We build handling aids for food plants, and cheese dairies are asking us for help with heavy wheels that their people now turn and stack by hand.
We need a column-mounted, hand-guided pneumatic manipulator that carries one cheese wheel on a blade.

1. Volume is 30 a year, with a works cost of at most 15,000 euros each.
2. It carries wheels up to 40 kg and 500 mm across, without squeezing the rind. Each dairy handles one size, with weights within 2 kg.
3. The tool's upright axis reaches everywhere from 1.1 to 2.5 m from the column's axis, all round, with the blade 150 to 1,350 mm above the floor. The wheel turns through at least 320 degrees.
4. Guiding it up or down takes no more than 50 N. The operator's hands stay between 550 and 1,650 mm high. A full wheel rises at 0.4 m/s or more.
5. Nothing lifts unless the operator asks for it. Lost air or a burst hose leaves the wheel at its height. Once parked, it resists a 60 N sideways push at the wheel's centre. EN 14238 applies.
6. Operators will swing a full wheel into the end of travel at 1 m/s.
7. Duty is 200 wheels a day, 250 days a year, for ten years.
8. It works in humid, salty ripening rooms that are washed daily. There is compressed air at 6 to 7 bar and no electricity. Surfaces under the cheese must suit food contact.
9. It stands on our usual anchors: four bonded M20 studs on a 430 mm square, 120 mm above the floor. The foot stays within 550 mm square, the machine under a 4.0 m ceiling and below 300 kg.
10. Our works cuts, forms, machines and welds metal. Outside firms supply castings, forgings, mouldings, prints, gears, springs, coatings and pneumatic components.

# The design

**Reaching a ring of floor**

The wheel sits ahead of whatever holds the blade. With a 500 mm wheel its centre is about 277 mm from the upright mast, so 40 kg tips the tool with 40 × 9.81 × 0.277 = 109 N m. A balancer on a rope would let the blade droop. The arm must be rigid and keep the tool upright at every height, which points to a parallelogram.

A single long parallelogram reaches only one radius at each height, so I add a second arm on an upright elbow. The links are 1,050 mm long, the elbow stands 128 mm beyond them, and the beam is 1,650 mm: 2,828 mm when level. Links of 750 mm would have to swing 53 degrees each way for the 1.2 m of lift and would lose 0.3 m of reach at the ends. Mine need only -30 to +40 degrees, and I allow -38 to +54.

The beam runs above the elbow, so it folds back over the links. This costs ceiling height: at the top of travel the highest point is 3.63 m up. Below the elbow, the beam would sweep through the links and the operators' heads.

With the wheel turned outward at full reach, the slew carries about 2.9 kN m: 1.2 from the wheel and the rest from my estimate of the arm's weight. The column is 165.1 × 5 mm pipe with a section modulus of 97,700 mm³, so it sees 30 MPa. A 3 mm wall would save 14 kg, but at 48 MPa the welds at the tips of the four foot gussets would last less than half the cycles asked. The gussets also push the wall out of round where they end, so I weld a 6.35 mm ring inside, just above their tips.

Two taper roller bearings, 30214, sit about 92 mm apart in the hub and take at most some 32 kN each. The spindle is hollow and carries the air through a rotary union, so the slew has no end.

About the elbow the moment is about 1.4 kN m. The 88.9 × 3.2 mm box beam sees 47 MPa. When the elbow is bent sideways, the same moment twists the upper link, an 88.9 × 4 mm round tube, to 32 MPa in shear. The lower links sit 132 mm below and carry about 12 kN together when level, and 20 kN at the top of travel, where they pull at a steep angle. Welded links pull slightly out of line, so the pivots get sealed spherical roller bearings, 22205, which follow that. They are rated at 44 kN static.

**One pressure for every height**

The links, arm and full wheel need about 1.35 kN m at the upper pivot. A cylinder of 125 mm bore gives 7.36 kN at 6 bar on a 218 mm lever, or 1.60 kN m. A 100 mm bore gives 1.03 and fails.

The load's moment falls with the cosine of the link angle, so the cylinder's lever must fall with it. I put the trunnions plumb under the pivots, 218 mm down, and the rod pin 760 mm along the link and 175 mm below it. The lever divided by the cosine then stays between 215 and 221 mm over the working heights. One pressure, about 5 bar, balances within 1.5%, or 19 N at the tool.

The empty blade needs less air. If the operator chose the pressure by button, a mistake would throw the blade up with nearly 400 N. So two regulators are set and locked, and the load chooses between them. A plunger in the blade's back feels the wheel's side, and a loose leaf under the wheel feels that the blade is clear. With neither signal the lift stays locked.

**Holding and stopping**

The lift moves only while an enabling button is held. A blocking valve is screwed straight into the cylinder, with no hose between them to burst. A spring-applied rod brake holds 9 kN against the 6.3 kN of a full load.

Slew and elbow share one floating calliper, so its yoke, jaw and pad holder are designed and stocked only once. With 1,800 N and a friction of 0.4 on two faces, it holds 223 N m at 155 mm radius and 174 N m at 121 mm. The upper link is welded shut and stores over 5 litres of air, which keeps these two brakes closed when the supply fails.

At the elbow's end, a full wheel at 1 m/s brings up to about 47 J. A 35 × 50 mm polyurethane buffer on each side takes 50 J at 7.4 kN. At 160 mm radius that is 1.2 kN m. The disc's six M6 screws would slip at about 0.2 kN m, so six 8 mm dowels carry it, at about 6 kN on the worst one.

**Metal that is washed every day**

Salt and daily washing rule out painted steel for the structure, so it is stainless 304. Thirty machines a year and the cost aim rule out casting patterns for the fork and head. I build them from laser-cut plate, folded sheet and standard tube, welded, with bearing seats bored afterwards to take out most of the weld pull. Hubs and spindles are turned. The elbow cover and control handle are printed in PA12, as 30 a year don't pay for a mould. Hollow sections keep the mass down, both for the limit and for the person pushing.

The blade is 4.76 mm sheet, folded up at the back, with its front edge bevelled at 15 degrees to 1 mm to slip under a wheel. At the fold, 392 N on a 244 mm lever gives 94 MPa over 270 mm of width. Rows of 6 mm holes drain it, and the leaf lifts out for washing without tools.

The handle slides 350 mm on a rail beside the mast and is held by a hand clamp. Signal tubes run in one conduit along a lower link, then through the elbow spindle, beam and swivel, where nothing can snag them.

**Building and service**

The column goes on its studs and is levelled by nuts under the plate. The slew joint, fork, cylinder and links follow. Beam and head are joined on the bench, where the elbow bearings are preloaded, and then pinned on. Swivel, mast and cabinet come last. For service, the inlet valve is locked shut and vents the supply. The link's drain cock and the blocking valve's bleed screw release what is left, while the rod brake holds the arm.

**Check against the brief**

- Cost: not costed, so the 15,000 euros stay open until parts and hours are priced. Stock sections, the shared calliper and the absence of tooling serve it.
- 40 kg at 6 bar: met at rest, 1.60 against 1.35 kN m. At full lift flow I expect 5.55 bar at the manifold, or 1.48 kN m; as the arm's weight is an estimate, that margin is to be worked out again from weighed parts. The lift locks if the manifold falls below 5.2 bar, so a weak supply will be noticed.
- 500 mm across, rind not squeezed: met. The wheel only rests on the blade. Its centre lies about 280 mm from the mast's axis, and the blade reaches 400 mm.
- Reach: met. The worst place is the 1,350 mm height, with 0.96 to 2.58 m.
- Blade height: met, 27 to 1,522 mm. At the very bottom the elbow head hangs only 1.7 m above the floor. People will walk into it, so safe headroom is missed: the head and the ends of the lower links beside it need thick, washable padding that clears the brake hose and lets the links swing. The hose runs close under the far link's end, so its path and the padding's shape are to be worked out together.
- Wheel turn: met, 360 degrees, or at least 320 once the swivel has its end buffers.
- Guiding force: 19 N from geometry and 20 N from weight spread. That leaves 11 N of the 50 N, or 53 N at the rod, for the regulators' error and for friction in seals and pivots. These are to be added up from the makers' data, and seal friction is to be tested. Above the working heights the error grows to nearly 7%.
- Hand height: met, 640 to 1,490 mm, but the handle must be reset between low and high work.
- Speed: about 0.49 m/s at the intended flow setting, to be tested.
- Lifting only on request: met, by the button that must be held.
- Lost air or burst hose: the rod brake has the force; its reaction is to be tested. The swivel brake has no reserve and lets go.
- Parked push: slew 72 N and elbow 90 N, met with dry linings. Wet ones are to be tested, as the slew needs a friction of at least 0.33. The swivel gives 42 N, missed: the wheel can be turned on the spot. It needs a spring-applied brake of at least 780 N, which holds 60 N at the same 0.33 and without air; it needs more room than the conduit outlet leaves beside the present one, and its weight eats into the elbow buffer's margin.
- End stops: at the elbow 47 J against 50 J, a thin margin, to be tested. With the new swivel parts the energy must be summed again, and above 50 J the buffers must grow. The lift's ends have air cushions and soft washers, also to be tested. At the swivel, missed: its stop is a plain 10 mm peg with no buffer, and 40 kg swung round the mast at 1 m/s brings at least 28 J, 8 of them from the wheel's own spin. It needs a stronger peg and a buffer at each end, soft enough to keep the wheel on the blade; the sizes are to be worked out. Only 20 degrees can be spared at each end, or 97 mm at the wheel's centre. To stop in that takes a grip of half the wheel's weight, so it may slide, and whether it stays on is to be tested.
- Life: met by estimate at the column's foot. 500,000 cycles are asked. With a half-turn slew in every cycle, a 3 mm column wall would last 240,000 at the gusset tips. The 5 mm wall brings 48 MPa down to 30 and, as life goes with the cube, the cycles up to 240,000 × (48 / 30)³, or about 980,000. Those welds still need a yearly inspection. Fatigue is still to be worked out for the other welds and for the elbow spindle, which sees 120 MPa beside its upper bearing.
- Environment: air only, met. The blade and leaf are 304; food-contact papers are still to be compiled. The painted cylinders, anodised callipers, nickel-plated bearing-steel pins and a zinc-plated rod end are the weak spots in salt, to be tested. 304 can itself pit in brine, so whether the blade needs 316L is to be settled.
- EN 14238: not shown yet. Its hazards and strength sums are to be worked through before release, and the rest is to be assessed on the first machine.
- Foot, anchors and ceiling: met, with 490 mm square, the 430 mm pattern and 3.63 m.
- Mass: estimated at 229 to 264 kg, to be weighed.

**Still open**

The model that follows lacks these three, and each holds up its release:

- swivel brake
- swivel end buffers and peg
- padding on the head and the lower links' ends

design.py (build123d, millimetres) builds the pieces and their assembly, and ends with product, the parts list, where each made piece names the folder of its shop programs. Its other words: bodies: what moves as one, the first standing still; joins: how the copies of a body hold; joints: a tree, each at 0 in the pose drawn; stops: copies that meet at the end of a range; loops: pins that close a linkage; followers: pushed along until they touch; springs: their two ends; cables: drawn only; order: each copy with the way it comes from, and how far; show: about six seconds of the product at work; stands: false if it is held, hung or bolted down; mounted: what a wall, door or bench holds; pushed: stays until it is moved on; slings: cloth or cord fast to two bodies; carries: the load of its use; yearly: how many are made in a year; spec: the ratings, loads, sizes and flows of such a product; drives: what moves each axis; tools: tool points with their payload; tolerances: datums, sizes and fits that matter, by piece. Part 1 of 6:

FILE: design.py
"""Stainless column manipulator: a hand-guided pneumatic balancer with a blade for cheese wheels."""

import math
from typing import NamedTuple

from build123d import *


# ---------------------------------------------------------------- pose and ranges
SLEW = 232  # heading of the parallelogram from +x
LIFT = -4  # links above level
ELBOW = 116.3  # beam from straight out
SWIVEL = -48.3  # blade from the beam's heading
LIFT_LOW, LIFT_HIGH = -38, 54  # 1,500 mm of stroke
ELBOW_SWING = 150  # each way from straight out
HANDLE_TRAVEL = 350
PAD_GAP = 1.2  # brake pads off their discs

# ---------------------------------------------------------------- stock
T1, T3, T5, T6, T8, T10, T13, T16, T19 = 1.52, 3.04, 4.76, 6.35, 7.94, 9.53, 12.7, 15.88, 19.05
LEAF_T = 1.21
BEND_R = {LEAF_T: 1.6, T1: 1.6, T3: 4, T5: 6}  # inside radius for each sheet that is folded
PITCH = {4: 0.7, 5: 0.8, 6: 1, 8: 1.25, 10: 1.5, 12: 1.75, 16: 2, 20: 2.5}
CLEAR = {4: 4.5, 5: 5.5, 6: 6.6, 8: 9, 10: 11, 12: 13.5, 20: 22}
G14, G12 = (13.16, 1.337), (20.96, 1.814)  # G1/4 and G1/2 to ISO 228: diameter, pitch
M20, M22, M12_FINE, M10_FINE = (20, 1.5), (22, 1.5), (12, 1), (10, 1.25)  # glands to EN 60423, panel valves, the plunger valve, the swivel brake's rod
RIVET_NUT_D = 7  # M5


class Taper(NamedTuple):
    """A taper roller bearing's catalogue sizes."""
    name: str
    bore: float
    od: float
    width: float
    cone: float
    cup: float
    roller: float
    count: int
    angle: float
    lean: float
    apex: float
    reach: float
    grams: tuple

    @property
    def seat(self):
        return self.od - CUP_FIT

    @property
    def journal(self):
        return self.bore + CONE_FIT

    @property
    def slide(self):
        return self.bore - CONE_PLAY


SLEW_BEARING = Taper("30214", 70, 125, 26.25, 24, 21, 12.9, 20, 15.996, 14.144, -179.922, 199.5, (412, 838))
ELBOW_BEARING = Taper("30210", 50, 90, 21.75, 20, 17, 9.4, 20, 15.996, 14.12, -127.99, 143.474, (178, 362))
SWIVEL_BEARING = Taper("32008", 40, 68, 19, 19, 14.5, 6.6, 22, 13.856, 12.358, -114.304, 126.157, (89, 181))
SLEW_SEAL, ELBOW_SEAL, SWIVEL_SEAL = (100, 125, 12), (62, 90, 10), (50, 68, 8)  # DIN 3760: shaft, seat, width
SLEW_NUT, ELBOW_NUT, SWIVEL_NUT = (70, 92, 12, 2), (50, 70, 11, 1.5), (40, 58, 9, 1.5)  # DIN 981: thread, outside, width, pitch
SEAL_GAP = 2  # between a lip seal and its bearing
CUP_FIT, CONE_FIT, CONE_PLAY = 0.03, 0.02, 0.01  # interference in N7 seats and on m6 journals; play on the h6 journal of the cone that the locknut sets
# The parallelogram turns on sealed 22205 spherical roller bearings, which follow 1.5 degrees of weld pull or pin bending. With 40 kg they carry
# 10 kN in the lower links and 14 kN at most in the bosses, against a static rating of 44 kN. Their load stands still on the pins, which are a sliding fit.
PIN_BORE, ROLLER_OD, ROLLER_W, ROLLER_PATH = 25, 52, 23, 48.5
ROLLER_SEAT, ROLLER_SHOULDER, ROLLER_RIB = ROLLER_OD - CUP_FIT, 46, 31  # the shoulders for the outer and the inner ring
CIRCLIP_T, CIRCLIP_GROOVE_D, CIRCLIP_GROOVE_W, SHIM_OD = 2, 55, 2.15, 35  # DIN 472 and DIN 988
SWING_BORE, SWING_OD, SWING_W, SWING_RING_W, SWING_BALL = 20, 35, 16, 12, 29  # GE 20 spherical plain bearings on the trunnions, 3.2 kN each
BORE_CAP_D, BORE_CAP_W = 32, 7
PIN_D, PIN_SCREW, PIN_THREAD = 24.98, 10, 20
THRUST_OD, THRUST_T, END_PLAY = 44, 1.5, 0.3
THRUST = THRUST_T + END_PLAY
DOG_D, DOG_L, DOG_THREAD = 7, 5, 25  # ISO 4028 M10 x 30
SIGNAL_D, CONDUIT_D, GLAND_TUBE = 3, 13, 12  # five signal tubes need 8.1 of the conduit's 10 mm bore

# ---------------------------------------------------------------- base and column (heights above the floor)
BASE_W, BASE_TOP, BASE_CORNER, STUD_SPAN, STUD_L = 490, 75, 25, 430, 120
COLUMN_D, COLUMN_WALL = 165.1, 5
COLUMN_DRAIN_D = 125  # in the base plate, inside the column
GUSSET_OUT, GUSSET_H, GUSSET_TOE = 250, 240, 12
COLUMN_RING_BORE, COLUMN_RING_GAP = 100, 0.1  # the welder dresses its rim to slide in the pipe
COLUMN_RING_Z = BASE_TOP + GUSSET_H + 2  # its underside and its seam lie behind the welds round the gussets' tips
FLANGE_D, FLANGE_TOP, FLANGE_PCD, FLANGE_BOLTS, SPIGOT_D, SPIGOT_H = 238, 1887, 205, 8, 150, 6
COLUMN_L = FLANGE_TOP - T19 - BASE_TOP
RIB_W, RIB_H = 33, 56
GLAND_Z, GLAND_HEADING, GLAND_BOSS_D = 1747, 150, 30
INLET_Z, INLET_HEADING = 1000, 98

# ---------------------------------------------------------------- slew joint (heights above the column flange)
HUB_D, HUB_FLANGE_T, HUB_H, HUB_WAIST = 158, 22, 151.65, 116
HUB_LOWER_SEAT, HUB_RELIEF, HUB_SHOULDER = 46, 146, 8
SLEW_COLLAR = HUB_H - SLEW_SEAL[2] - SEAL_GAP
HUB_UPPER_SEAT = SLEW_COLLAR - SLEW_BEARING.width
SLEW_RING_TOP = HUB_LOWER_SEAT - SLEW_BEARING.width
SLEW_RING_H = SLEW_SEAL[2] + 2 * SEAL_GAP
SLEW_NUT_Z = SLEW_RING_TOP - SLEW_RING_H - SLEW_NUT[2]
SLEW_END = SLEW_NUT_Z - 4
SLEW_DISC_D, SLEW_DISC_HOLE, SLEW_DISC_PCD, SLEW_PAD_R = 352, 112, 142, 155
STOP_HOLES, STOP_HOLE_START, LOCK_R, LOCK_PIN_D = 12, 15, 161, 12  # the hand lock's pin enters these holes
STOWED_SCREWS, STOWED_PCD = 4, 236
SPINDLE_FLANGE_D, SPINDLE_PCD, SPINDLE_PILOT, SPINDLE_BORE = 150, 124, 60, 19.05

# ---------------------------------------------------------------- brakes
# Slew and elbow have the same floating calliper, which grips its disc between two linings (x outward, z from the cylinder's face to the disc).
# With 1800 N and a friction of 0.4 the slew holds 223 N m (79 N at full reach) and the elbow 174 N m (106 N at the tool).
PAD_D, PAD_STUD, LINING_T = 40, 12, 4
BRAKE_BORE, BRAKE_STROKE, BRAKE_ROD, BRAKE_W, BRAKE_L, BRAKE_TG, BRAKE_WH = 63, 5, 16, 76, 46, 58, 7  # short-stroke cylinder
YOKE_T, GUIDE_REACH = 16, 36.2  # the yoke rests on its guide, so far from the disc
PAD_H = YOKE_T + GUIDE_REACH - PAD_GAP - LINING_T - BRAKE_WH
FAR_LINING = YOKE_T + GUIDE_REACH + T6 + PAD_GAP
BRIDGE_IN, BRIDGE_OUT, BRIDGE_W, BRIDGE_LIP, BRIDGE_SCREW_X, BRIDGE_SCREW_Y, NOTCH_L = 53, 75, 44, 16, 61, 12, 12
SWIVEL_PAD_D, SWIVEL_PAD_H, SWIVEL_PAD_NUT = 30, 24, 5
TOOL_BRAKE_BORE, TOOL_BRAKE_STROKE, TOOL_BRAKE_ROD, TOOL_BRAKE_THREAD = 32, 10, 12, 22  # ISO 15552, 32 x 10: the rod ends in a male M10 x 1.25
TOOL_BRAKE_W, TOOL_BRAKE_L, TOOL_BRAKE_TG, TOOL_BRAKE_WH = 46, 104, 32.5, 26
JAW_IN, JAW_THROAT, JAW_OUT, JAW_W, JAW_H, JAW_LIP, JAW_SCREW_Y = 145, 179, 197, 44, 46, 16, 13
LOCK_HEADING, LOCK_THREAD = 113, 16  # the hand lock, from the arm's heading

# ---------------------------------------------------------------- fork (x along the arm, y across)
DISC_TOP = FLANGE_TOP + HUB_H + T6
FLOOR_TOP = DISC_TOP + GUIDE_REACH
FLOOR_Z = FLOOR_TOP - T16
SPINDLE_TOP = FLOOR_Z - FLANGE_TOP
FORK_X, FORK_Y, FORK_TOP = 75, 140, 2586
CHEEK_IN = FORK_Y - T5
CHEEK_LIP, CHEEK_FLARE, CHEEK_REAR = 114.6, 66, 95  # inner edges of the folded flanges
FLARE_TOP, FLARE_FOOT = 2290, 2122
WINDOW_W, WINDOW_H, FOOT_HOLE_X, FOOT_HOLE_Z = 80, 26, 50, 2130  # the fork drains through a window in the foot of each cheek
PIVOT_Z, PIVOT_GAP = 2542, 132
LOWER_Z = PIVOT_Z - PIVOT_GAP
TRUNNION_X, TRUNNION_Z = 0, 2324
LEVEL_W, LEVEL_T, LEVEL_OVER, LEVEL_CLAMP, LEVEL_SHIFT = 64, T16, 25, 79, 4
STUB_FLANGE_D, STUB_FLANGE_T, STUB_SPIGOT_D, STUB_TOP, STUB_SCREW = 62, 8, 22, 11, 12
JACK_X, JACK_W, JACK_H, JACK_AXIS = 42, 14, 26, 10
CAP_W, CAP_T, CAP_D, CAP_L, CAP_SCREWS = 64, 10, 44, 37.5, 46
DRAIN_X, DRAIN_Z, BRAKE_HOSE_X, BRAKE_HOSE_Z, SMALL_HOLE_D = 54, 2220, 36, 2190, 13
STOP_R, STOP_Y, BARREL_Z = 150, 126.5, 2328
BARREL_D, STOP_NOSE_R, STOP_ROOT_H, STOP_SLOT_L, STOP_SLOT_W = 19, 22, 70, 30, 13
STOP_BRACKET_X0, STOP_BRACKET_X1, STOP_BRACKET_H = 42, 184, 54
STOP_ROD_L, STOP_ROD_IN = 372, 30  # from the rod end's centre
STOP_SPACER, STOP_WASHER_D, STOP_WASHER_T = 5, 26, 6

# ---------------------------------------------------------------- cabinet (x across, y up, z out from its back)
CABINET_W, CABINET_H, CABINET_D, CABINET_Z = 280, 336, 105, 2394
DOOR_OVER, DOOR_D, DOOR_FACE = 4, 14, 127
CABINET_SCREWS = [(x, y) for x in (-112, 112) for y in (-135, 135)]
HOSE_HOLES = UPPER_WAY, LOWER_WAY = [(-62, 85), (10, -122)]
HOSE_HOLE_D, GROMMET_WALL = 48, 2
PANEL_W, PANEL_H, PANEL_OFF = 250, 306, 6
HINGE_Y, HINGE_D, HINGE_L = 105, 12, 30
KEEPER_X, KEEPER_W, KEEPER_Y, KEEPER_Z = -116, 30, 85, 97
DOOR_SPACER_D, DOOR_SPACER_WALL, GASKET_H = 12.7, 2, 28
FOOT_T = 3


class Valve(NamedTuple):
    """A bought air unit on a foot: its body, and its push-in ports on the front as (x, y, tube)."""
    w: float
    h: float
    d: float
    ports: dict


FILTER = Valve(50, 60, 50, {"in": (-17, -22, 10), "out": (17, -22, 10)})
REGULATOR = Valve(42, 50, 42, {"in": (-13, -17, 4), "out": (13, -17, 4)})
BOOSTER = Valve(50, 50, 50, {"in": (-17, -17, 10), "out": (17, -17, 10), "pilot": (17, 17, 4), "gauge": (-17, 17, 4)})
SELECTOR = Valve(22, 60, 20, {"out": (0, -24, 4), "seated": (0, -12, SIGNAL_D), "clear": (0, 0, SIGNAL_D), "loaded": (0, 12, 4), "empty": (0, 24, 4)})
BRAKE_VALVE = Valve(22, 60, 20, {"in": (0, -22, 6), "pilot": (0, -7, SIGNAL_D), "slew": (0, 7, 6), "elbow": (0, 22, 6)})
TOOL_VALVE = Valve(22, 60, 20, {"in": (0, -10, SIGNAL_D), "pilot": (0, 6, SIGNAL_D), "out": (0, 22, SIGNAL_D)})
MANIFOLD = Valve(44, 76, 24, {"in": (12, -27, 10), "booster": (-12, -27, 10), "brakes": (-12, -9, 6), "handle": (12, 0, SIGNAL_D),
                              "empty": (-12, 9, 4), "lock": (12, 13, 4), "loaded": (12, 27, 4), "guard": (-12, 27, 4)})
GUARD_VALVE = Valve(52, 24, 36, {"seated": (-18, 0, SIGNAL_D), "clear": (-6, 0, SIGNAL_D), "out": (6, 0, 4), "sense": (18, 0, 4)})
LINE_GUARD = Valve(40, 22, 36, {"sense": (-14, 0, 4), "in": (0, 0, 4), "out": (14, 0, 4)})
DELAY_VALVE = Valve(40, 22, 36, {"out": (-14, 0, 4), "pilot": (0, 0, 4), "in": (14, 0, 4)})
LOCK_VALVE = Valve(44, 22, 20, {"out": (-16, 0, 4), "pilot": (0, 0, SIGNAL_D), "in": (16, 0, 4)})
CHECK_VALVE = Valve(52, 24, 20, {"reservoir": (-17, 0, 8), "brakes": (0, 0, 6), "in": (17, 0, 6)})
THROTTLE = Valve(44, 30, 24, {"in": (12, 4, 10), "out": (-12, 4, 10)})
INLET = Valve(36, 60, 40, {"in": (-10, -22, 10), "out": (10, -22, 10)})
PANEL_UNITS = {  # places on the panel
    "Filter regulator": (FILTER, [(82, -45)]),
    "Balance regulator": (REGULATOR, [(0, 80), (74, 80)]),
    "Volume booster": (BOOSTER, [(-72, -95)]),
    "Load selector": (SELECTOR, [(-99, 0)]),
    "Brake valve": (BRAKE_VALVE, [(-47, 0)]),
    "Manifold": (MANIFOLD, [(16, 0)]),
    "Line guard": (LINE_GUARD, [(4, -82)]),
    "Delay valve": (DELAY_VALVE, [(4, -56)]),
    "Lock valve": (LOCK_VALVE, [(-88, 44)]),
    "Guard valve": (GUARD_VALVE, [(-60, 132)]),
    "Check valve": (CHECK_VALVE, [(82, 41)]),
    "Flow regulator": (THROTTLE, [(-73, -50)]),
}

# ---------------------------------------------------------------- parallelogram and lift cylinder
LINK = 1050
UPPER_D, UPPER_WALL, UPPER_OVER = 88.9, 4, 35
BOSS_D, BOSS_BORE = 63.5, 44.45
LEVER_X, LEVER_Z, LEVER_EYE, LEVER_ROOT = 760, -175, 30, (736, 844)
EYE_W = 40
LEVER_Y = EYE_W / 2 + THRUST
LEVER_TOP = -math.sqrt((UPPER_D / 2) ** 2 - LEVER_Y**2)
PORT_X, PORT_BOSS_D = 166, 22
COCK_X = 1000  # the reservoir's lowest place while the arm is down
HEAD_IN = 76
HEAD_OUT = HEAD_IN + T10
LOWER_W, LOWER_H, LOWER_WALL, LOWER_EYE_D, LOWER_START = 25.4, 57.15, 2.5, 76, 27
LOWER_IN = HEAD_OUT + THRUST
LOWER_OUT = LOWER_IN + LOWER_W
BEARING_EYE_W, EYE_LIP = 31.75, 2  # the eye in the fork holds its bearing between a lip and a circlip
CLIP_XS, DRAIN_XS = (232, 528, 816), (468, 774)
CLIP_BASE, CLIP_AXIS = 4, 15
CYL_BORE, CYL_STROKE, CYL_ROD, CYL_W, CYL_TG, CYL_BARREL = 125, 320, 32, 140, 110, 132
CYL_BACK, CYL_REAR, CYL_FRONT, CYL_FACE, CYL_NOSE = -22, 58, 418, 443, 485  # from the trunnions
CYL_SHUT, PISTON_W, ROD_NECK = 623, 35, 62  # trunnion to eye when drawn in
CYL_PORT_X, CYL_PORT_LOW = 40, 24  # ahead of the trunnions and below them: the safety valve swings 10 clear of the bearing cap
ROD_BRAKE_PORT = (36, -63)  # on the back of the front head
PORT_L = 8  # push-in ports
BELLOWS_D, BELLOWS_ROOT_D, BELLOWS_FOLDS, BELLOWS_CUFF = 57, 38, 19, 6

# ---------------------------------------------------------------- head (from its upper pivot)
ELBOW_X = 128
PLATE_BACK, PLATE_FRONT, PLATE_TOP, PLATE_R = -42, 70, 85, 46
WEB_X, WEB_T, WEB_LOW, WEB_WINDOW = 60, T13, -36, (80, 56)
PIVOT_SCREWS = [(-20, 42, 8), (20, 42, 8), (0, -37, 6)]  # from the lower pivot, and their size
HOUSING_D, HOUSING_LOW, HOUSING_TOP, HOUSING_WAIST, HOUSING_LOWER_SEAT = 104, -54, 106, 76.2, -20
ELBOW_COLLAR = HOUSING_TOP - ELBOW_SEAL[2] - SEAL_GAP
HOUSING_UPPER_SEAT = ELBOW_COLLAR - ELBOW_BEARING.width
ELBOW_RING_TOP = HOUSING_LOWER_SEAT - ELBOW_BEARING.width
ELBOW_RING_H = ELBOW_SEAL[2] + SEAL_GAP + 1
ELBOW_NUT_Z = ELBOW_RING_TOP - ELBOW_RING_H - ELBOW_NUT[2]
ELBOW_END = ELBOW_NUT_Z - 3
SADDLE_ZS, SADDLE_Y = (-30, 70), 71  # at the two bearings, and reaching out to the head plates
COVER_WALL, COVER_TOP, COVER_KNEE, COVER_LOW, COVER_NOSE_Y, COVER_BEVEL = 3, 100, -63, -163, 43, 29
COVER_Y = HEAD_IN - 0.3
STRAP_X = ELBOW_X + HOUSING_D / 2
COVER_FRONT = STRAP_X + T5 + COVER_WALL
COVER_SCREW_ZS, COVER_LUG = (88, -44), (66, -56)
ELBOW_DISC_Z, ELBOW_DISC_D, ELBOW_DISC_PCD = 114, 282, 79
DOWEL_D, DOWEL_L, DOWEL_FIT, DOWEL_DEPTH = 8, 20, 0.02, 17  # ISO 2338; they lead the stops' torque from the disc into the spindle
TAB_L, TAB_HALF, TAB_PAD_L = 171.5, 17, 25
BUFFER_D, BUFFER_L, BUFFER_PLATE, BUFFER_THREAD, BUFFER_STUD = 35, 50, 3, 8, 10
BUFFER_R, BUFFER_HEADING = 160, ELBOW_SWING - 90  # each buffer lies square to the tab's flank, level with the disc's underside
BUFFER_X = ELBOW_X - BUFFER_R / math.sin(math.radians(BUFFER_HEADING))  # where the two buffers' axes cross
BUFFER_SEAT = BUFFER_R / math.tan(math.radians(BUFFER_HEADING)) - TAB_HALF - BUFFER_L  # from there to each seat
WEDGE_L, WEDGE_H, WEDGE_NOSE, WEDGE_LET_IN, WEDGE_CLEAR = 38.1, 47.625, 34, 6, 5  # the buffer block, from 1 1/2 x 1 7/8 inch bar
BUFFER_TOP_BACK, BUFFER_TOP_W, PLATE_TOOTH = -12, 30, 8  # the top's ends bear against a tooth on each head plate
BUFFER_BRACKET_LOW, BUFFER_BRACKET_TOP, BUFFER_SCREWS = 47, 104, [(27, 60), (-6, 60)]
BUFFER_BRACKET_LEAD = 1  # lead-in over the head plates
ELBOW_PAD_R, BLOCK_W, BLOCK_H, BLOCK_SCREW_XS = 121, 70, 26, (-27, 30)
BLOCK_Z = ELBOW_DISC_Z - GUIDE_REACH
RETURN_Y, RETURN_POCKET, RETURN_FLOOR = 27.5, 9, 5  # two springs in the block lift the calliper off the disc
RETURN_D, RETURN_WIRE, RETURN_L, RETURN_FREE, RETURN_TURNS = 7.5, 0.8, 15, 24, 9  # 15 N each, against the calliper's 20 N

# ---------------------------------------------------------------- beam and drop tube
BEAM, BEAM_Z, DROP = 1650, 188, 854  # axis to axis; above the head's pivot; down to the tool flange
BOX_W, BOX_WALL, BOX_R, BOX_START, BOX_END = 88.9, 3.2, 7, 16, 1283
PLUG_XS, PLUG_D = (1136, 1261), 20
PACKING_X, PACKING_L, PACKING_W = 1118, 158, 26
KNUCKLE_D, KNUCKLE_TOP, KNUCKLE_POCKET, ELBOW_BORE = 92, 236, 72, 24
TUBE_D, TUBE_WALL, TUBE_R, TUBE_START, TUBE_SET = 76.2, 3.2, 114, 1110, 4
TOOL_FLANGE_D, TOOL_PCD, TOOL_BOLTS = 125, 104, 6

# ---------------------------------------------------------------- swivel (down from the tool flange)
SWIVEL_FLANGE_T, SWIVEL_D, SWIVEL_NECK, SWIVEL_STEP, SWIVEL_L, SWIVEL_WAIST = 22, 84, 80, -80, -122, 60
SWIVEL_UPPER_SEAT = -16  # the locknut stands clear of the body, for a hook spanner
SWIVEL_COLLAR = SWIVEL_L + SWIVEL_SEAL[2] + SEAL_GAP
SWIVEL_LOWER_SEAT = SWIVEL_COLLAR + SWIVEL_BEARING.width
SWIVEL_NUT_Z = SWIVEL_UPPER_SEAT + SWIVEL_BEARING.width
SWIVEL_END = SWIVEL_NUT_Z + SWIVEL_NUT[2] + 3
SWIVEL_BORE, SOCKET_BORE, TENON_END, SOCKET_END = 20, 38, -210, -230
TENON_D = SOCKET_BORE - 0.08
RING_D, COLLAR_H, COLLAR_PCD = 105, 22, 92.5
RING_Z = SWIVEL_L + COLLAR_H
RING_SCREW_Z = RING_Z + T19 / 2 + 2
BODY_HEADING, TAB_HEADING, PEG_HEADING = -30, 24, -42  # from the blade's heading
PEG_D, PEG_L, PEG_R, RING_TAB_HALF = 10, 90, 87, 5
RING_FLOAT = math.degrees(math.asin((PEG_D / 2 + RING_TAB_HALF) / PEG_R))  # the ring yields so far each way, for a full turn
TOOL_DISC_D, TOOL_PAD_R = 160, 65
CLAMP_Z, CLAMP_D, CLAMP_EAR, CLAMP_SCREW_Y, CLAMP_GAP = -157, 70, 11, 39, 1

# ---------------------------------------------------------------- tool (x toward the blade's edge, z from the tool flange)
MAST_W, MAST_WALL, MAST_R, MAST_TOP = 44.45, 3, 4.5, -160
MAST = MAST_W / 2
MAST_SCREW_ZS, MAST_CLIP_ZS, MAST_CLIP_X = (-173, -200), (-373, -437), -4
BLADE_TOP = -1203
MAST_FOOT = BLADE_TOP - T5
TUBE_FOOT = MAST_FOOT + T3  # mast and guide post are open below: they drain behind the blade, and are flushed from there
POST_TOP = -543
BLADE_EDGE = [(107, 191), (272, 205), (355, 168), (400, 160)]
BLADE_BACK_Y, BLADE_BACK_H, EAR_H, BLADE_BEVEL = 135, 130, 120, 15
CHEESE_D, CHEESE_FACE_D, CHEESE_H, CHEESE_X = 392, 352, 215, 224
RATED_WHEEL_D = 500  # 40 kg
BLADE_HOLE_D, BLADE_HOLE_X, BLADE_HOLE_STEP = 6, 116, (49, 42)  # rows of drain holes
LEAF_REAR, LEAF_FRONT, LEAF_W, LEAF_LIP, LEAF_SLOT = 34, 350, 120, 5.7, 5  # the loose leaf under the wheel, whose lip hangs in a slot of the blade
LEAF_ROOT = LEAF_FRONT - BEND_R[LEAF_T] - LEAF_T
LEAF_TOP, LEAF_RISE = BLADE_TOP + LEAF_T, 3  # degrees that it rises on the empty blade
FINGER_FRONT, FINGER_TIP, FINGER_H, FINGER_ARM, FINGER_SLOT = 43, -2, 56, 10, 8
SENSOR_X, SENSOR_Y, SENSOR_TRAVEL, SENSOR_PRESS = 6, -42, 20, 17  # the leaf's plunger: its travel, and how far a wheel presses it in
SENSOR_Z = LEAF_TOP + FINGER_H - FINGER_ARM - (SENSOR_TRAVEL - SENSOR_PRESS) - T5
SEAT_Y, SEAT_Z, PLUNGER_TIP_D = -35, LEAF_TOP + CHEESE_H / 2, 3  # the second plunger, which the wheel's side presses
SEAT_PRESS = MAST + T5 + SENSOR_TRAVEL - CHEESE_X + math.sqrt((CHEESE_D / 2) ** 2 - (SEAT_Y + PLUNGER_TIP_D / 2) ** 2)
SENSOR_HOSE_X, SENSOR_HOSE_Z = -8, BLADE_TOP + 156
TOOL_BRAKE_Z = SWIVEL_L - T5 - PAD_GAP - LINING_T - SWIVEL_PAD_H - TOOL_BRAKE_WH
SHELF_Z, SHELF_L, SHELF_W, OUTLET_H, OUTLET_X = -262, 50, 50, 32, 16
SHELF_SCREWS = [(36, -15), (36, 15)]
VBOX_W, VBOX_H, VBOX_D, VBOX_LID, VBOX_X, VBOX_Y, VBOX_Z = 72, 133, 48, 12, 60, 26, -388
VBOX_SCREW_Y, VBOX_GLAND_XS, VBOX_GLAND_Z, VBOX_BOSS = 45, (13, -13), 17, 10
VBOX_CORNERS = [(x, y) for x in (-29, 29) for y in (-59.5, 59.5)]
RAIL_L, RAIL_H, RAIL_PITCH, RAIL_HOLES, RAIL_SEAT = 436, 28, 60, 8, 9.7  # size 15 profile rail
RAIL_W, RAIL_TOP, RAIL_LAND, CARRIAGE_FOOT = 15, 15, 12, 4.3  # its width and height, and where its upper flanks begin
CARRIAGE_L, CARRIAGE_SCREWS, CARRIAGE_Z = 61.4, 26, -600
RAIL_CLAMP_L, RAIL_CLAMP_W, RAIL_CLAMP_SCREWS, RAIL_CLAMP_Z = 25, 47, 17, -645  # pinches the rail between its two jaws, so the carriage takes none of its force
RAIL_Z = (CARRIAGE_Z + CARRIAGE_L / 2 + RAIL_CLAMP_Z - RAIL_CLAMP_L / 2 - HANDLE_TRAVEL) / 2
BUSH_D, BUSH_H = 16, 18
BUSH_Z = CARRIAGE_Z + CARRIAGE_L / 2 + BUSH_D / 2
SLIDE_BUFFER_D, SLIDE_BUFFER_H, SLIDE_BUFFER_THREAD, SLIDE_BUFFER_OUT = 25, 30, 8, 14.5  # catches the handle if it is let fall with its clamp open
LEDGE_W, LEDGE_TOP = 34, RAIL_CLAMP_Z - HANDLE_TRAVEL - RAIL_CLAMP_L / 2 - SLIDE_BUFFER_H
SLIDE_X = -MAST - RAIL_H
SLIDE_BACK = SLIDE_X - T8
CHAIN_Y, CHAIN_W, CHAIN_T, CHAIN_PITCH, CHAIN_TAB, CHAIN_SCREW_Y = -87, 42, 22, 27, 26, 12
CHAIN_FIXED, CHAIN_BEND, CHAIN_MOVING = -825, -481, -508
HANDLE_POST_X, GRIP_Y, GRIP_TOP, GRIP_HEADING = -172, -55, -597, 26
GRIP_L, GRIP_W, GRIP_DEPTH, GRIP_WALL, GRIP_SCREW_Y = 233, 46, 60, 5, 7
GRIP_OFFSET, GRIP_D, GRIP_END = 94, 28, 26
BUTTON_ZS, STOP_BUTTON_Z = (-94, -146), -188  # the enabling and the brake button face the grip, 52 from its axis; the stop is on the back
GRIP_SCREW_ZS, LID_SCREWS, GRIP_RIB_ZS = (-14, -219), [(17, -19), (-17, -214)], (-62, -125)
HANDLE_POST_D, HANDLE_POST_TOP, HANDLE_POST_END, ARM_H = 25.4, -505, -865, 32
SEAT_D, SEAT_T, SEAT_SHANK = 25, 3, 12.4
GRIP_FROM_POST = HANDLE_POST_D / 2 + SEAT_T + GRIP_W / 2

X, Y, Z = Vector(1, 0, 0), Vector(0, 1, 0), Vector(0, 0, 1)
UP = (Align.CENTER, Align.CENTER, Align.MIN)
DOWN = (Align.CENTER, Align.CENTER, Align.MAX)


# ================================================================ features that many pieces share
class Bore(NamedTuple):
    """A machined hole. kind: drill, ream, tap (through), blind (tapped so deep), dimple (drilled so deep), dowel (reamed so deep) or sink (for a countersunk screw of size d)."""
    at: tuple
    along: Vector
    d: float
    depth: float
    kind: str = "drill"
    pitch: float = 0

    @property
    def lead(self):
        return self.pitch or PITCH[self.d]

    @property
    def core(self):
        return round(self.d - self.lead + 0.001, 1) if self.d < 14 else round(2 * (self.d - self.lead)) / 2

    @property
    def drilled(self):
        return self.depth + 3 * self.lead


def machine(holes):
    for hole in holes:
        with Locations(Plane(hole.at, z_dir=hole.along)):
            if hole.kind == "sink":
                Cone(1.12 * hole.d, hole.d / 2, 0.62 * hole.d, align=UP, mode=Mode.SUBTRACT)
            Cylinder((CLEAR[hole.d] if hole.kind == "sink" else hole.d) / 2, hole.depth, align=UP, mode=Mode.SUBTRACT)
            if hole.kind == "blind":
                Cylinder(hole.core / 2, hole.drilled, align=UP, mode=Mode.SUBTRACT)
                with Locations((0, 0, hole.drilled)):
                    Cone(hole.core / 2, 0, 0.3 * hole.core, align=UP, mode=Mode.SUBTRACT)
            if hole.kind in ("dimple", "dowel"):
                with Locations((0, 0, hole.depth)):
                    Cone(hole.d / 2, 0, 0.3 * hole.d, align=UP, mode=Mode.SUBTRACT)


def polar(r, degrees):
    return r * math.cos(math.radians(degrees)), r * math.sin(math.radians(degrees))


def circle_of(pcd, count, start=0):
    return [polar(pcd / 2, start + 360 * k / count) for k in range(count)]


def square_of(span, x=0, y=0):
    return [(x + i * span / 2, y + j * span / 2) for i in (-1, 1) for j in (-1, 1)]


def through(points, d, thick, kind="tap"):
    """Holes from the top of a flat plate."""
    return [Bore((x, y, thick), -Z, d, thick, kind) for x, y in points]


def cut_holes(points, d):
    with Locations(*points):
        Circle(d / 2, mode=Mode.SUBTRACT)


def section(corners):
    """Half section of a turned piece as (r, z), from corners (diameter, z[, chamfer]): along the bottom, up the outside, back down the bore."""
    points, out = [Vector(c[0] / 2, c[1]) for c in corners], []
    for k, (corner, point) in enumerate(zip(corners, points)):
        near = (points[k - 1], points[(k + 1) % len(points)])
        out += [point + (n - point).normalized() * corner[2] for n in near] if len(corner) > 2 else [point]
    return [(round(p.X, 4), round(p.Y, 4)) for p in out]


def turned(corners, holes=()):
    with BuildPart() as piece:
        with BuildSketch(Plane.XZ):
            Polygon(*section(corners), align=None)
        revolve(axis=Axis.Z)
        machine(holes)
    return piece.part


def ring(bore, outside, height, edge=0.5):
    return [(bore, 0, edge), (outside, 0, edge), (outside, height, edge), (bore, height, edge)]


def cone_seats(bearing, pitch, end, nut, first, collar):
    """A spindle's outside from its end to its collar: the locknut's thread, its undercut, a sliding seat, a relief and a tight seat."""
    d, seat, way = bearing.bore, bearing.journal, math.copysign(1, collar - end)
    second = collar - way * (bearing.cone + 1)
    return [(d, end, 1.5), (d, nut), (d - 1.5 * pitch, nut + way * 1.3 * pitch), (d - 1.5 * pitch, nut + way * 2.5 * pitch), (bearing.slide, nut + way * 3.5 * pitch),
            (bearing.slide, first), (d - 1, first + way * 2), (d - 1, second - way * 2), (seat, second), (seat, collar)]


def both_sides(points):
    """A whole outline from its half on the +y side."""
    return [(x, -y) for x, y in points] + points[::-1]


def folded(t, leg, flange):
    """Section of a square fold with its outer corner at the origin, the leg along +x and the flange along +y."""
    with BuildSketch() as fold:
        Polygon((0, 0), (leg, 0), (leg, t), (t, t), (t, flange), (0, flange), align=None)
        fillet(fold.vertices().sort_by_distance((t, t, 0))[0], BEND_R[t])
        fillet(fold.vertices().sort_by_distance((0, 0, 0))[0], BEND_R[t] + t)
    return fold.sketch


def tray(width, height, depth):
    """A sheet with four folded sides and open corners."""
    r = BEND_R[T1]
    with BuildPart() as sheet:
        for turn, across, along in ((0, width, height), (90, height, width)):
            with BuildSketch(Plane.XZ.rotated((0, 0, turn))):
                with Locations((0, depth)):
                    RectangleRounded(across, 2 * depth, r + T1)
                    RectangleRounded(across - 2 * T1, 2 * (depth - T1), r, mode=Mode.SUBTRACT)
                    Rectangle(across, depth, align=(Align.CENTER, Align.MIN), mode=Mode.SUBTRACT)
            extrude(amount=along / 2 - r - T1, both=True)
            with BuildSketch(Plane.XY.offset(r + T1)):
                with PolarLocations((across - T1) / 2, 2, turn):
                    Rectangle(T1, along - 2 * T1 - 1)
            extrude(amount=depth - r - T1)
    return sheet.part


# ================================================================ base and column
STUDS = square_of(STUD_SPAN)
FLANGE_HOLES = circle_of(FLANGE_PCD, FLANGE_BOLTS)


def make_base_plate():
    with BuildPart() as plate:
        with BuildSketch():
            RectangleRounded(BASE_W, BASE_W, BASE_CORNER)
            cut_holes(STUDS + circle_of(STUD_SPAN, 4), CLEAR[20])  # M20 anchors and spare holes
            cut_holes([(0, 0)], COLUMN_DRAIN_D)
        extrude(amount=T16)
    return plate.part


def make_base_gusset():
    r = COLUMN_D / 2
    with BuildPart() as gusset:
        with BuildSketch() as outline:
            Polygon((r, GUSSET_TOE), (r + GUSSET_TOE, 0), (GUSSET_OUT, 0), (GUSSET_OUT, GUSSET_TOE), (r + 34, GUSSET_H), (r, GUSSET_H), align=None)
            fillet(outline.vertices().group_by(Axis.Y)[-1].sort_by(Axis.X)[-1], 25)
        extrude(amount=T8)
    return gusset.part


COLUMN_HOLES = [Bore((COLUMN_D / 2, 0, GLAND_Z - BASE_TOP), -X, M20[0] + 0.5, 2 * COLUMN_WALL)]


def make_column():
    with BuildPart() as column:
        with BuildSketch():
            Circle(COLUMN_D / 2)
            Circle(COLUMN_D / 2 - COLUMN_WALL, mode=Mode.SUBTRACT)
        extrude(amount=COLUMN_L)
        machine(COLUMN_HOLES)
    return column.part


def make_column_ring():  # keeps the pipe round where the gussets end; TIG-welded all round from the pipe's open foot
    with BuildPart() as stiffener:
        with BuildSketch():
            Circle(COLUMN_D / 2 - COLUMN_WALL - COLUMN_RING_GAP)
            Circle(COLUMN_RING_BORE / 2, mode=Mode.SUBTRACT)
        extrude(amount=T6)
    return stiffener.part


def boss_holes(size):
    return [Bore((0, 0, T10), -Z, size[0], T10, "tap", size[1])]


def weld_boss(d, size):
    """Gives a fitting a flat seat and a full thread on a thin tube."""
    with BuildPart() as boss:
        Cylinder(d / 2, T10, align=UP)
        machine(boss_holes(size))
    return boss.part


def make_gland_boss():
    return weld_boss(GLAND_BOSS_D, M20)


def make_column_flange():
    with BuildPart() as flange:
        with BuildSketch():
            Circle(FLANGE_D / 2)
            Circle(SPIGOT_D / 2 + 0.25, mode=Mode.SUBTRACT)
        extrude(amount=T19)
        machine(COLUMN_FLANGE_HOLES)
    return flange.part


COLUMN_FLANGE_HOLES = through(FLANGE_HOLES, CLEAR[12], T19, "drill")


def make_flange_rib():
    r = COLUMN_D / 2
    with BuildPart() as rib:
        with BuildSketch():
            Polygon((r, -6), (r, -RIB_H), (r + 6, -RIB_H), (r + RIB_W, -6), (r + RIB_W, 0), (r + 6, 0), align=None)
        extrude(amount=T6)
    return rib.part


def foot_holes(unit, x=0, y=0):
    """The two M5 screws of a valve's foot."""
    return [(x + side * (unit.w / 2 + 8), y - unit.h / 2 + 10) for side in (-1, 1)]


INLET_PLATE_HOLES = through(foot_holes(INLET), 5, T6)


def make_inlet_plate():
    with BuildPart() as plate:
        with BuildSketch():
            RectangleRounded(INLET.w + 36, INLET.h + 20, 5)
        extrude(amount=T6)
        machine(INLET_PLATE_HOLES)
    return plate.part


# ================================================================ slew joint
SLEW_DISC_SCREWS = circle_of(SLEW_DISC_PCD, 8)
SPINDLE_SCREWS = circle_of(SPINDLE_PCD, 8, 22.5)
SLEW_HUB = [
    (SLEW_BEARING.seat, -SPIGOT_H, 1), (SPIGOT_D, -SPIGOT_H, 1), (SPIGOT_D, 0), (FLANGE_D, 0, 1), (FLANGE_D, HUB_FLANGE_T, 1), (HUB_D, HUB_FLANGE_T, 3), (HUB_D, HUB_H, 1),
    (SLEW_BEARING.seat, HUB_H, 1), (SLEW_BEARING.seat, HUB_UPPER_SEAT), (HUB_WAIST, HUB_UPPER_SEAT, 0.5), (HUB_WAIST, HUB_LOWER_SEAT, 0.5), (SLEW_BEARING.seat, HUB_LOWER_SEAT)]
HUB_HOLLOW = [(HUB_WAIST, HUB_UPPER_SEAT - HUB_SHOULDER), (HUB_RELIEF, HUB_UPPER_SEAT - HUB_SHOULDER), (HUB_RELIEF, HUB_LOWER_SEAT + HUB_SHOULDER), (HUB_WAIST, HUB_LOWER_SEAT + HUB_SHOULDER)]
SLEW_HUB_HOLES = through(FLANGE_HOLES, CLEAR[12], HUB_FLANGE_T, "drill") + [Bore((x, y, HUB_H), -Z, 6, 12, "blind") for x, y in SLEW_DISC_SCREWS]
SLEW_SPINDLE = [
    (SPINDLE_BORE, SLEW_END), *cone_seats(SLEW_BEARING, SLEW_NUT[3], SLEW_END, SLEW_NUT_Z + SLEW_NUT[2] + 1, HUB_LOWER_SEAT, SLEW_COLLAR),
    (SLEW_SEAL[0], SLEW_COLLAR, 1), (SLEW_SEAL[0], HUB_H + T6 + 2),
    (SPINDLE_FLANGE_D, HUB_H + T6 + 2, 1), (SPINDLE_FLANGE_D, SPINDLE_TOP, 1), (SPINDLE_PILOT, SPINDLE_TOP), (SPINDLE_PILOT, SPINDLE_TOP + T16, 1), (SPINDLE_BORE, SPINDLE_TOP + T16)]
SLEW_SPINDLE_HOLES = [Bore((x, y, SPINDLE_TOP), -Z, 12, SPINDLE_TOP - HUB_H - T6 - 2, "tap") for x, y in SPINDLE_SCREWS] + [
    Bore((0, 0, SLEW_END), Z, G12[0], 16, "blind", G12[1]), Bore((0, 0, SPINDLE_TOP + T16), -Z, G12[0], 16, "blind", G12[1])]
SLEW_SEAL_RING = ring(SLEW_BEARING.bore + 0.1, SLEW_SEAL[0], SLEW_RING_H, 1)
STOWED = circle_of(STOWED_PCD, STOWED_SCREWS, STOP_HOLE_START)  # screws for the stops of a site that limits the slew
SLEW_DISC_HOLES = through(SLEW_DISC_SCREWS, 6, T6, "sink") + through(STOWED, 8, T6)


def make_slew_hub():
    return turned(SLEW_HUB[:-2] + HUB_HOLLOW + SLEW_HUB[-2:], SLEW_HUB_HOLES)


def make_slew_spindle():  # its bore carries the air to the fork
    return turned(SLEW_SPINDLE, SLEW_SPINDLE_HOLES)


def make_slew_seal_ring():
    return turned(SLEW_SEAL_RING)

def make_slew_disc():
    with BuildPart() as disc:
        with BuildSketch():
            Circle(SLEW_DISC_D / 2)
            Circle(SLEW_DISC_HOLE / 2, mode=Mode.SUBTRACT)
            cut_holes(circle_of(2 * LOCK_R, STOP_HOLES, STOP_HOLE_START), LOCK_PIN_D + 0.5)
        extrude(amount=T6)
        machine(SLEW_DISC_HOLES)
    return disc.part


# ================================================================ fork
JAW_SCREWS = [((JAW_THROAT + JAW_OUT) / 2, side * JAW_SCREW_Y) for side in (-1, 1)]
FLOOR_HOLES = (
    through(SPINDLE_SCREWS, CLEAR[12], T16, "drill")
    + through([polar(math.hypot(x, y), LOCK_HEADING + math.degrees(math.atan2(y, x))) for x, y in JAW_SCREWS], 8, T16))


def make_fork_floor():
    tail = -SLEW_PAD_R - BRIDGE_IN
    half = [(tail - NOTCH_L, BLOCK_W / 2 + 3), (-110, 44), (-FORK_X - 14, FORK_Y), (-64, JAW_OUT - 3), (52, JAW_OUT + 8), (FORK_X + 10, FORK_Y + 6)]
    lock_ear = [(-104, 168), (-62, JAW_OUT - 1)]
    with BuildPart() as floor:
        with BuildSketch() as outline:
            Polygon(*[(x, -y) for x, y in half], *(half[:3] + lock_ear + half[4:])[::-1], align=None)
            fillet(outline.vertices(), 8)
            Circle(SPINDLE_PILOT / 2 + 0.2, mode=Mode.SUBTRACT)
            cut_holes([(-SLEW_PAD_R, 0)], PAD_D + 0.5)  # guides the brake pad
            with Locations((tail + 0.5, 0)):  # guides the calliper's jaw
                Rectangle(2 * NOTCH_L, BRIDGE_W + 0.5, align=(Align.MAX, Align.CENTER), mode=Mode.SUBTRACT)
        extrude(amount=T16)
        machine(FLOOR_HOLES)
    return floor.part


def cheek_holes(side):
    """In a cheek's own coordinates: its outer face is z = 0, y is up, and side is 1 for the near one."""
    face = [Bore((0, PIVOT_Z - FLOOR_TOP, 0), Z, PIN_BORE, T5, "ream"), Bore((0, PIVOT_Z - LEVEL_CLAMP - FLOOR_TOP, 0), Z, CLEAR[10], T5)]
    face += [Bore((side * x, z - FLOOR_TOP, 0), Z, CLEAR[8], T5) for x, z in square_of(CAP_SCREWS, TRUNNION_X, TRUNNION_Z)]
    face += [Bore((-side * FORK_X, CABINET_Z + y - FLOOR_TOP, FORK_Y - x), side * X, CLEAR[8], T5) for x, y in CABINET_SCREWS if x > 0]
    return face + ([] if side > 0 else [Bore((side * DRAIN_X, DRAIN_Z - FLOOR_TOP, 0), Z, G14[0], T5, "tap", G14[1])])


def cheek(side):
    height, r = FORK_TOP - FLOOR_TOP, BEND_R[T5]
    flare = FORK_Y - CHEEK_FLARE
    with BuildPart() as channel:
        with BuildSketch(Plane.XZ):
            with Locations((0, flare)):
                RectangleRounded(2 * FORK_X, 2 * flare, r + T5)
                RectangleRounded(2 * (FORK_X - T5), 2 * (flare - T5), r, mode=Mode.SUBTRACT)
                Rectangle(2 * FORK_X, flare, align=(Align.CENTER, Align.MIN), mode=Mode.SUBTRACT)
            with Locations((-side * FORK_X, FORK_Y - CHEEK_REAR)):
                Rectangle(4 * T5, flare, align=(Align.CENTER, Align.MIN), mode=Mode.SUBTRACT)
        extrude(amount=-height)
        with BuildSketch(Plane.YZ):  # the front flange sweeps in toward the floor
            with BuildLine():
                lip = Line((height, FORK_Y - CHEEK_LIP), (FLARE_TOP - FLOOR_TOP, FORK_Y - CHEEK_LIP))
                sweep_in = TangentArc(lip @ 1, (FLARE_FOOT - FLOOR_TOP, flare), tangent=lip % 1)
                Polyline(sweep_in @ 1, (height, flare), lip @ 0)
            make_face()
        extrude(amount=side * FORK_X, mode=Mode.SUBTRACT)
        with BuildSketch():
            cut = [(side * x, PIVOT_Z + z - FLOOR_TOP) for x, z in ((44, 32), (-44, 32), (44, -14), (-44, -22), (44, -68))]
            with Locations(*cut, *[(x, FOOT_HOLE_Z - FLOOR_TOP) for x in (-FOOT_HOLE_X, FOOT_HOLE_X)]):  # spare holes
                Circle(3)
            RectangleRounded(WINDOW_W, 2 * WINDOW_H, 4)
            with Locations((side * TRUNNION_X, TRUNNION_Z - FLOOR_TOP)):
                Circle(CAP_D / 2 + 0.15)
            with Locations((0, LOWER_Z - FLOOR_TOP)):
                SlotCenterToCenter(2 * LEVEL_SHIFT, STUB_SPIGOT_D + 1)
            if side < 0:
                with Locations((side * BRAKE_HOSE_X, BRAKE_HOSE_Z - FLOOR_TOP)):
                    Circle(SMALL_HOLE_D / 2)
        extrude(amount=T5, mode=Mode.SUBTRACT)
        machine(cheek_holes(side))
    return channel.part


def make_near_cheek():
    return cheek(1)


def make_far_cheek():
    return cheek(-1)


def make_fork_back():
    with BuildPart() as plate:
        with BuildSketch():
            with Locations((0, FLOOR_TOP - CABINET_Z)):
                Rectangle(2 * (FORK_Y - 16), FORK_TOP - FLOOR_TOP - 8, align=(Align.CENTER, Align.MIN))
            cut_holes(CABINET_SCREWS, CLEAR[8])
            cut_holes(HOSE_HOLES, HOSE_HOLE_D)
        extrude(amount=T3)
    return plate.part


JACK_HOLES = [Bore((0, 0, JACK_AXIS), X, 8, JACK_W, "tap")]


def make_jack_block():
    with BuildPart() as block:
        Box(JACK_W, JACK_H, T19, align=(Align.MIN, Align.CENTER, Align.MIN))
        machine(JACK_HOLES)
    return block.part


LEVEL_HOLES = through([(0, 0)], PIN_BORE, LEVEL_T, "ream") + through([(0, -PIVOT_GAP)], STUB_SPIGOT_D, LEVEL_T, "ream")


def make_levelling_plate():
    with BuildPart() as plate:
        with BuildSketch():
            with Locations((0, -PIVOT_GAP / 2)):
                RectangleRounded(LEVEL_W, PIVOT_GAP + 2 * LEVEL_OVER, 8)
            with Locations((0, -LEVEL_CLAMP)):
                SlotCenterToCenter(LEVEL_SHIFT + 1, CLEAR[10] + 0.5, mode=Mode.SUBTRACT)
        extrude(amount=LEVEL_T)
        machine(LEVEL_HOLES)
    return plate.part


STUB_FACE = LOWER_IN + EYE_LIP - FORK_Y  # a washer clamps the bearing's inner ring here
STUB_SHOULDER, STUB_END = STUB_FACE + ROLLER_W, STUB_FACE + END_PLAY
STUB_PIN = [  # its flange and the levelling plate clamp the cheek between them
    (0, STUB_END), (PIN_D, STUB_END, 1), (PIN_D, STUB_SHOULDER), (ROLLER_RIB, STUB_SHOULDER, 0.5), (ROLLER_RIB, -T5 - STUB_FLANGE_T, 2),
    (STUB_FLANGE_D, -T5 - STUB_FLANGE_T, 1), (STUB_FLANGE_D, -T5, 0.5), (STUB_SPIGOT_D - 0.05, -T5), (STUB_SPIGOT_D - 0.05, STUB_TOP, 1), (0, STUB_TOP)]
STUB_HOLES = [Bore((0, 0, STUB_END), Z, STUB_SCREW, PIN_THREAD, "blind"), Bore((0, 0, STUB_TOP), -Z, STUB_SCREW, PIN_THREAD, "blind")]


def make_stub_pin():
    return turned(STUB_PIN, STUB_HOLES)


FORK_PIN_L, HEAD_PIN_L, ROD_PIN_L, LOWER_SHAFT_L = 2 * (FORK_Y + LEVEL_T), 2 * HEAD_OUT, 2 * (LEVER_Y + T10), 2 * LOWER_OUT


def pin_outline(length):
    return [(0, -length / 2), (PIN_D, -length / 2, 1), (PIN_D, length / 2, 1), (0, length / 2)]


def pin_holes(length):
    return [Bore((0, 0, side * length / 2), -side * Z, PIN_SCREW, PIN_THREAD, "blind") for side in (-1, 1)]


def make_fork_pin():
    return turned(pin_outline(FORK_PIN_L), pin_holes(FORK_PIN_L))


def make_head_pin():
    return turned(pin_outline(HEAD_PIN_L), pin_holes(HEAD_PIN_L))


def make_rod_pin():
    return turned(pin_outline(ROD_PIN_L), pin_holes(ROD_PIN_L))


LINK_Y = LOWER_IN + LOWER_W / 2
LOWER_SHAFT_HOLES = [Bore((0, -PIN_D / 2, side * LINK_Y), Y, DOG_D + 0.2, DOG_L + 1, "dimple") for side in (-1, 1)]


def make_lower_shaft():  # a dog-point screw in each link's eye enters it
    return turned(pin_outline(LOWER_SHAFT_L), LOWER_SHAFT_HOLES)


CAP_BLANK_D = 86
SWING_SEAT, SWING_FLOOR, BORE_CAP_SEAT = SWING_OD - CUP_FIT, CAP_L - (SWING_W + SWING_RING_W) / 2, BORE_CAP_D - CUP_FIT
BEARING_CAP = [
    (BORE_CAP_SEAT, -CAP_T, 0.5), (CAP_BLANK_D, -CAP_T), (CAP_BLANK_D, 0), (CAP_D, 0), (CAP_D, CAP_L, 1), (SWING_SEAT, CAP_L, 0.5), (SWING_SEAT, SWING_FLOOR), (BORE_CAP_SEAT, SWING_FLOOR)]
CAP_HOLES = [Bore((x, y, -CAP_T), Z, CLEAR[8], CAP_T) for x, y in square_of(CAP_SCREWS)]
CAP_CORNER = 9


def make_bearing_cap():
    with BuildPart() as cap:
        add(turned(BEARING_CAP, CAP_HOLES))
        with BuildSketch():
            RectangleRounded(CAP_W, CAP_W, CAP_CORNER)
        extrude(amount=CAP_L, both=True, mode=Mode.INTERSECT)
    return cap.part


JAW_HOLES = [Bore((x, y, 0), -Z, CLEAR[8], JAW_H) for x, y in JAW_SCREWS] + [Bore((LOCK_R, 0, JAW_LIP - JAW_H), -Z, LOCK_THREAD, JAW_LIP, "tap")]


def make_disc_jaw():  # carries the hand lock
    with BuildPart() as jaw:
        with BuildSketch(Plane.XZ):
            Polygon((JAW_IN, -JAW_H), (JAW_OUT, -JAW_H), (JAW_OUT, 0), (JAW_THROAT, 0), (JAW_THROAT, JAW_LIP - JAW_H), (JAW_IN, JAW_LIP - JAW_H), align=None)
        extrude(amount=JAW_W / 2, both=True)
        machine(JAW_HOLES)
    return jaw.part


def make_stop_bracket():
    with BuildPart() as bracket:
        extrude(folded(T5, STOP_BRACKET_X1 - STOP_BRACKET_X0, 28), STOP_BRACKET_H)
        with Locations(Plane.XZ * Pos(62, STOP_BRACKET_H / 2), Plane.XZ * Pos(88, STOP_BRACKET_H / 2)):  # spare holes
            Cylinder(3, 2 * T5, mode=Mode.SUBTRACT)
    return bracket.part


STOP_BLOCK_T, STOP_SLOT_Z = FORK_Y - CHEEK_LIP, FORK_Y - STOP_Y


def stop_block_outline():
    root = FORK_X - STOP_R
    with BuildSketch() as outline:
        Circle(STOP_NOSE_R)
        Polygon(*both_sides([(root, STOP_ROOT_H / 2), (root + 6, STOP_ROOT_H / 2), (-12, 11)]), align=None)
        fillet(outline.vertices().filter_by_position(Axis.X, -STOP_NOSE_R, 0), 8)
    return outline.sketch


def make_stop_block():  # the stop rod's soft washers land on its round nose at any tilt
    with BuildPart() as block:
        extrude(stop_block_outline(), STOP_BLOCK_T)
        Cylinder(BARREL_D / 2, STOP_BLOCK_T, align=UP, mode=Mode.SUBTRACT)
        with BuildSketch(Plane.XZ):
            with Locations((0, STOP_SLOT_Z)):
                SlotOverall(STOP_SLOT_L, STOP_SLOT_W)
        extrude(amount=STOP_ROOT_H, both=True, mode=Mode.SUBTRACT)
    return block.part


BARREL_IN, BARREL_OUT = STOP_SLOT_Z - STOP_BLOCK_T + 0.5, STOP_SLOT_Z - 0.5
STOP_BARREL = [(0, BARREL_IN), (BARREL_D - 0.08, BARREL_IN, 0.5), (BARREL_D - 0.08, BARREL_OUT, 0.5), (0, BARREL_OUT)]
BARREL_HOLES = [Bore((BARREL_D / 2, 0, 0), -X, 12.3, BARREL_D)]


def make_stop_barrel():  # guides the rod, which keeps it in
    return turned(STOP_BARREL, BARREL_HOLES)


# ================================================================ cabinet
def make_cabinet():
    with BuildPart() as cabinet:
        add(tray(CABINET_W, CABINET_H, CABINET_D))
        with BuildSketch():
            with Locations(*CABINET_SCREWS):
                Circle(CLEAR[8] / 2)
            with Locations(*HOSE_HOLES):
                Circle(HOSE_HOLE_D / 2)
        extrude(amount=T1, mode=Mode.SUBTRACT)
    return cabinet.part


def make_cabinet_door():
    with BuildPart() as door:
        add(tray(CABINET_W + 2 * DOOR_OVER, CABINET_H + 2 * DOOR_OVER, DOOR_D))
        with Locations((KEEPER_X, -KEEPER_Y)):
            Cylinder(CLEAR[5] / 2, 2 * T1, mode=Mode.SUBTRACT)
    return door.part


KEEPER_HOLES = [Bore((KEEPER_X + CABINET_W / 2 - T1, 0, KEEPER_W / 2), Y, 5, T5, "tap")]


def make_door_keeper():
    with BuildPart() as keeper:
        extrude(folded(T5, 34, 45), KEEPER_W)
        machine(KEEPER_HOLES)
    return keeper.part


DOOR_SPACER_L = DOOR_FACE - T1 - KEEPER_Z


def make_door_spacer():  # the door's screw draws it onto the keeper
    with BuildPart() as spacer:
        with BuildSketch():
            Circle(DOOR_SPACER_D / 2)
            Circle(DOOR_SPACER_D / 2 - DOOR_SPACER_WALL, mode=Mode.SUBTRACT)
        extrude(amount=DOOR_SPACER_L)
    return spacer.part


PANEL_HOLES = through([hole for unit, places in PANEL_UNITS.values() for place in places for hole in foot_holes(unit, *place)], 5, T6)


def make_valve_panel():
    with BuildPart() as panel:
        with BuildSketch():
            RectangleRounded(PANEL_W, PANEL_H, 6)
            cut_holes(CABINET_SCREWS, CLEAR[8])
            cut_holes(HOSE_HOLES, HOSE_HOLE_D)
            with Locations((-PANEL_W / 2, KEEPER_Y)):  # passes the door's keeper
                RectangleRounded(46, KEEPER_W + 6, 3, mode=Mode.SUBTRACT)
        extrude(amount=T6)
        machine(PANEL_HOLES)
    return panel.part


# ================================================================ parallelogram
UPPER_HOLES = [Bore((PORT_X, 0, UPPER_D / 2), -Z, 8, 2 * UPPER_WALL), Bore((COCK_X, 0, -UPPER_D / 2), Z, 8, 2 * UPPER_WALL)]
BOSS_HOLE = BOSS_D + 0.3


def make_upper_tube():  # welded shut, it is the air reservoir
    with BuildPart() as tube:
        with BuildSketch(Plane.YZ.offset(-UPPER_OVER)):
            Circle(UPPER_D / 2)
            Circle(UPPER_D / 2 - UPPER_WALL, mode=Mode.SUBTRACT)
        extrude(amount=LINK + 2 * UPPER_OVER)
        with Locations(Plane.XZ, Plane.XZ * Pos(LINK, 0)):
            Cylinder(BOSS_HOLE / 2, UPPER_D, mode=Mode.SUBTRACT)
        machine(UPPER_HOLES)
    return tube.part


def make_port_boss():
    return weld_boss(PORT_BOSS_D, G14)


def make_tube_cap():
    with BuildPart() as cap:
        Cylinder(UPPER_D / 2 - 2, T5, align=UP)
    return cap.part


def boss_outline(half):
    seat = half - ROLLER_W
    return [(ROLLER_SEAT, -half, 0.5), (BOSS_D, -half, 1), (BOSS_D, half, 1), (ROLLER_SEAT, half, 0.5), (ROLLER_SEAT, seat), (BOSS_BORE, seat), (BOSS_BORE, -seat), (ROLLER_SEAT, -seat)]


FORK_BOSS_HALF, HEAD_BOSS_HALF = CHEEK_IN - THRUST, HEAD_IN - THRUST


def make_fork_boss():
    return turned(boss_outline(FORK_BOSS_HALF))


def make_head_boss():
    return turned(boss_outline(HEAD_BOSS_HALF))


LEVER_HOLES = through([(LEVER_X, LEVER_Z)], PIN_BORE, T10, "ream")


def make_lift_lever():
    with BuildPart() as lever:
        with BuildSketch() as outline:
            Polygon((LEVER_X - LEVER_EYE, LEVER_Z - LEVER_EYE), (LEVER_X + LEVER_EYE - 4, LEVER_Z - LEVER_EYE), (LEVER_ROOT[1], LEVER_TOP), (LEVER_ROOT[0], LEVER_TOP),
                    (LEVER_ROOT[0], LEVER_TOP - 22), (LEVER_ROOT[0] + 10, LEVER_TOP - 50), (LEVER_X - LEVER_EYE, LEVER_Z + 10), align=None)
            fillet(outline.vertices().group_by(Axis.Y)[0], LEVER_EYE - 3)
        extrude(amount=T10)
        machine(LEVER_HOLES)
    return lever.part


STOP_LEVER_HOLES = through([(STOP_R, 0)], 12, T16)
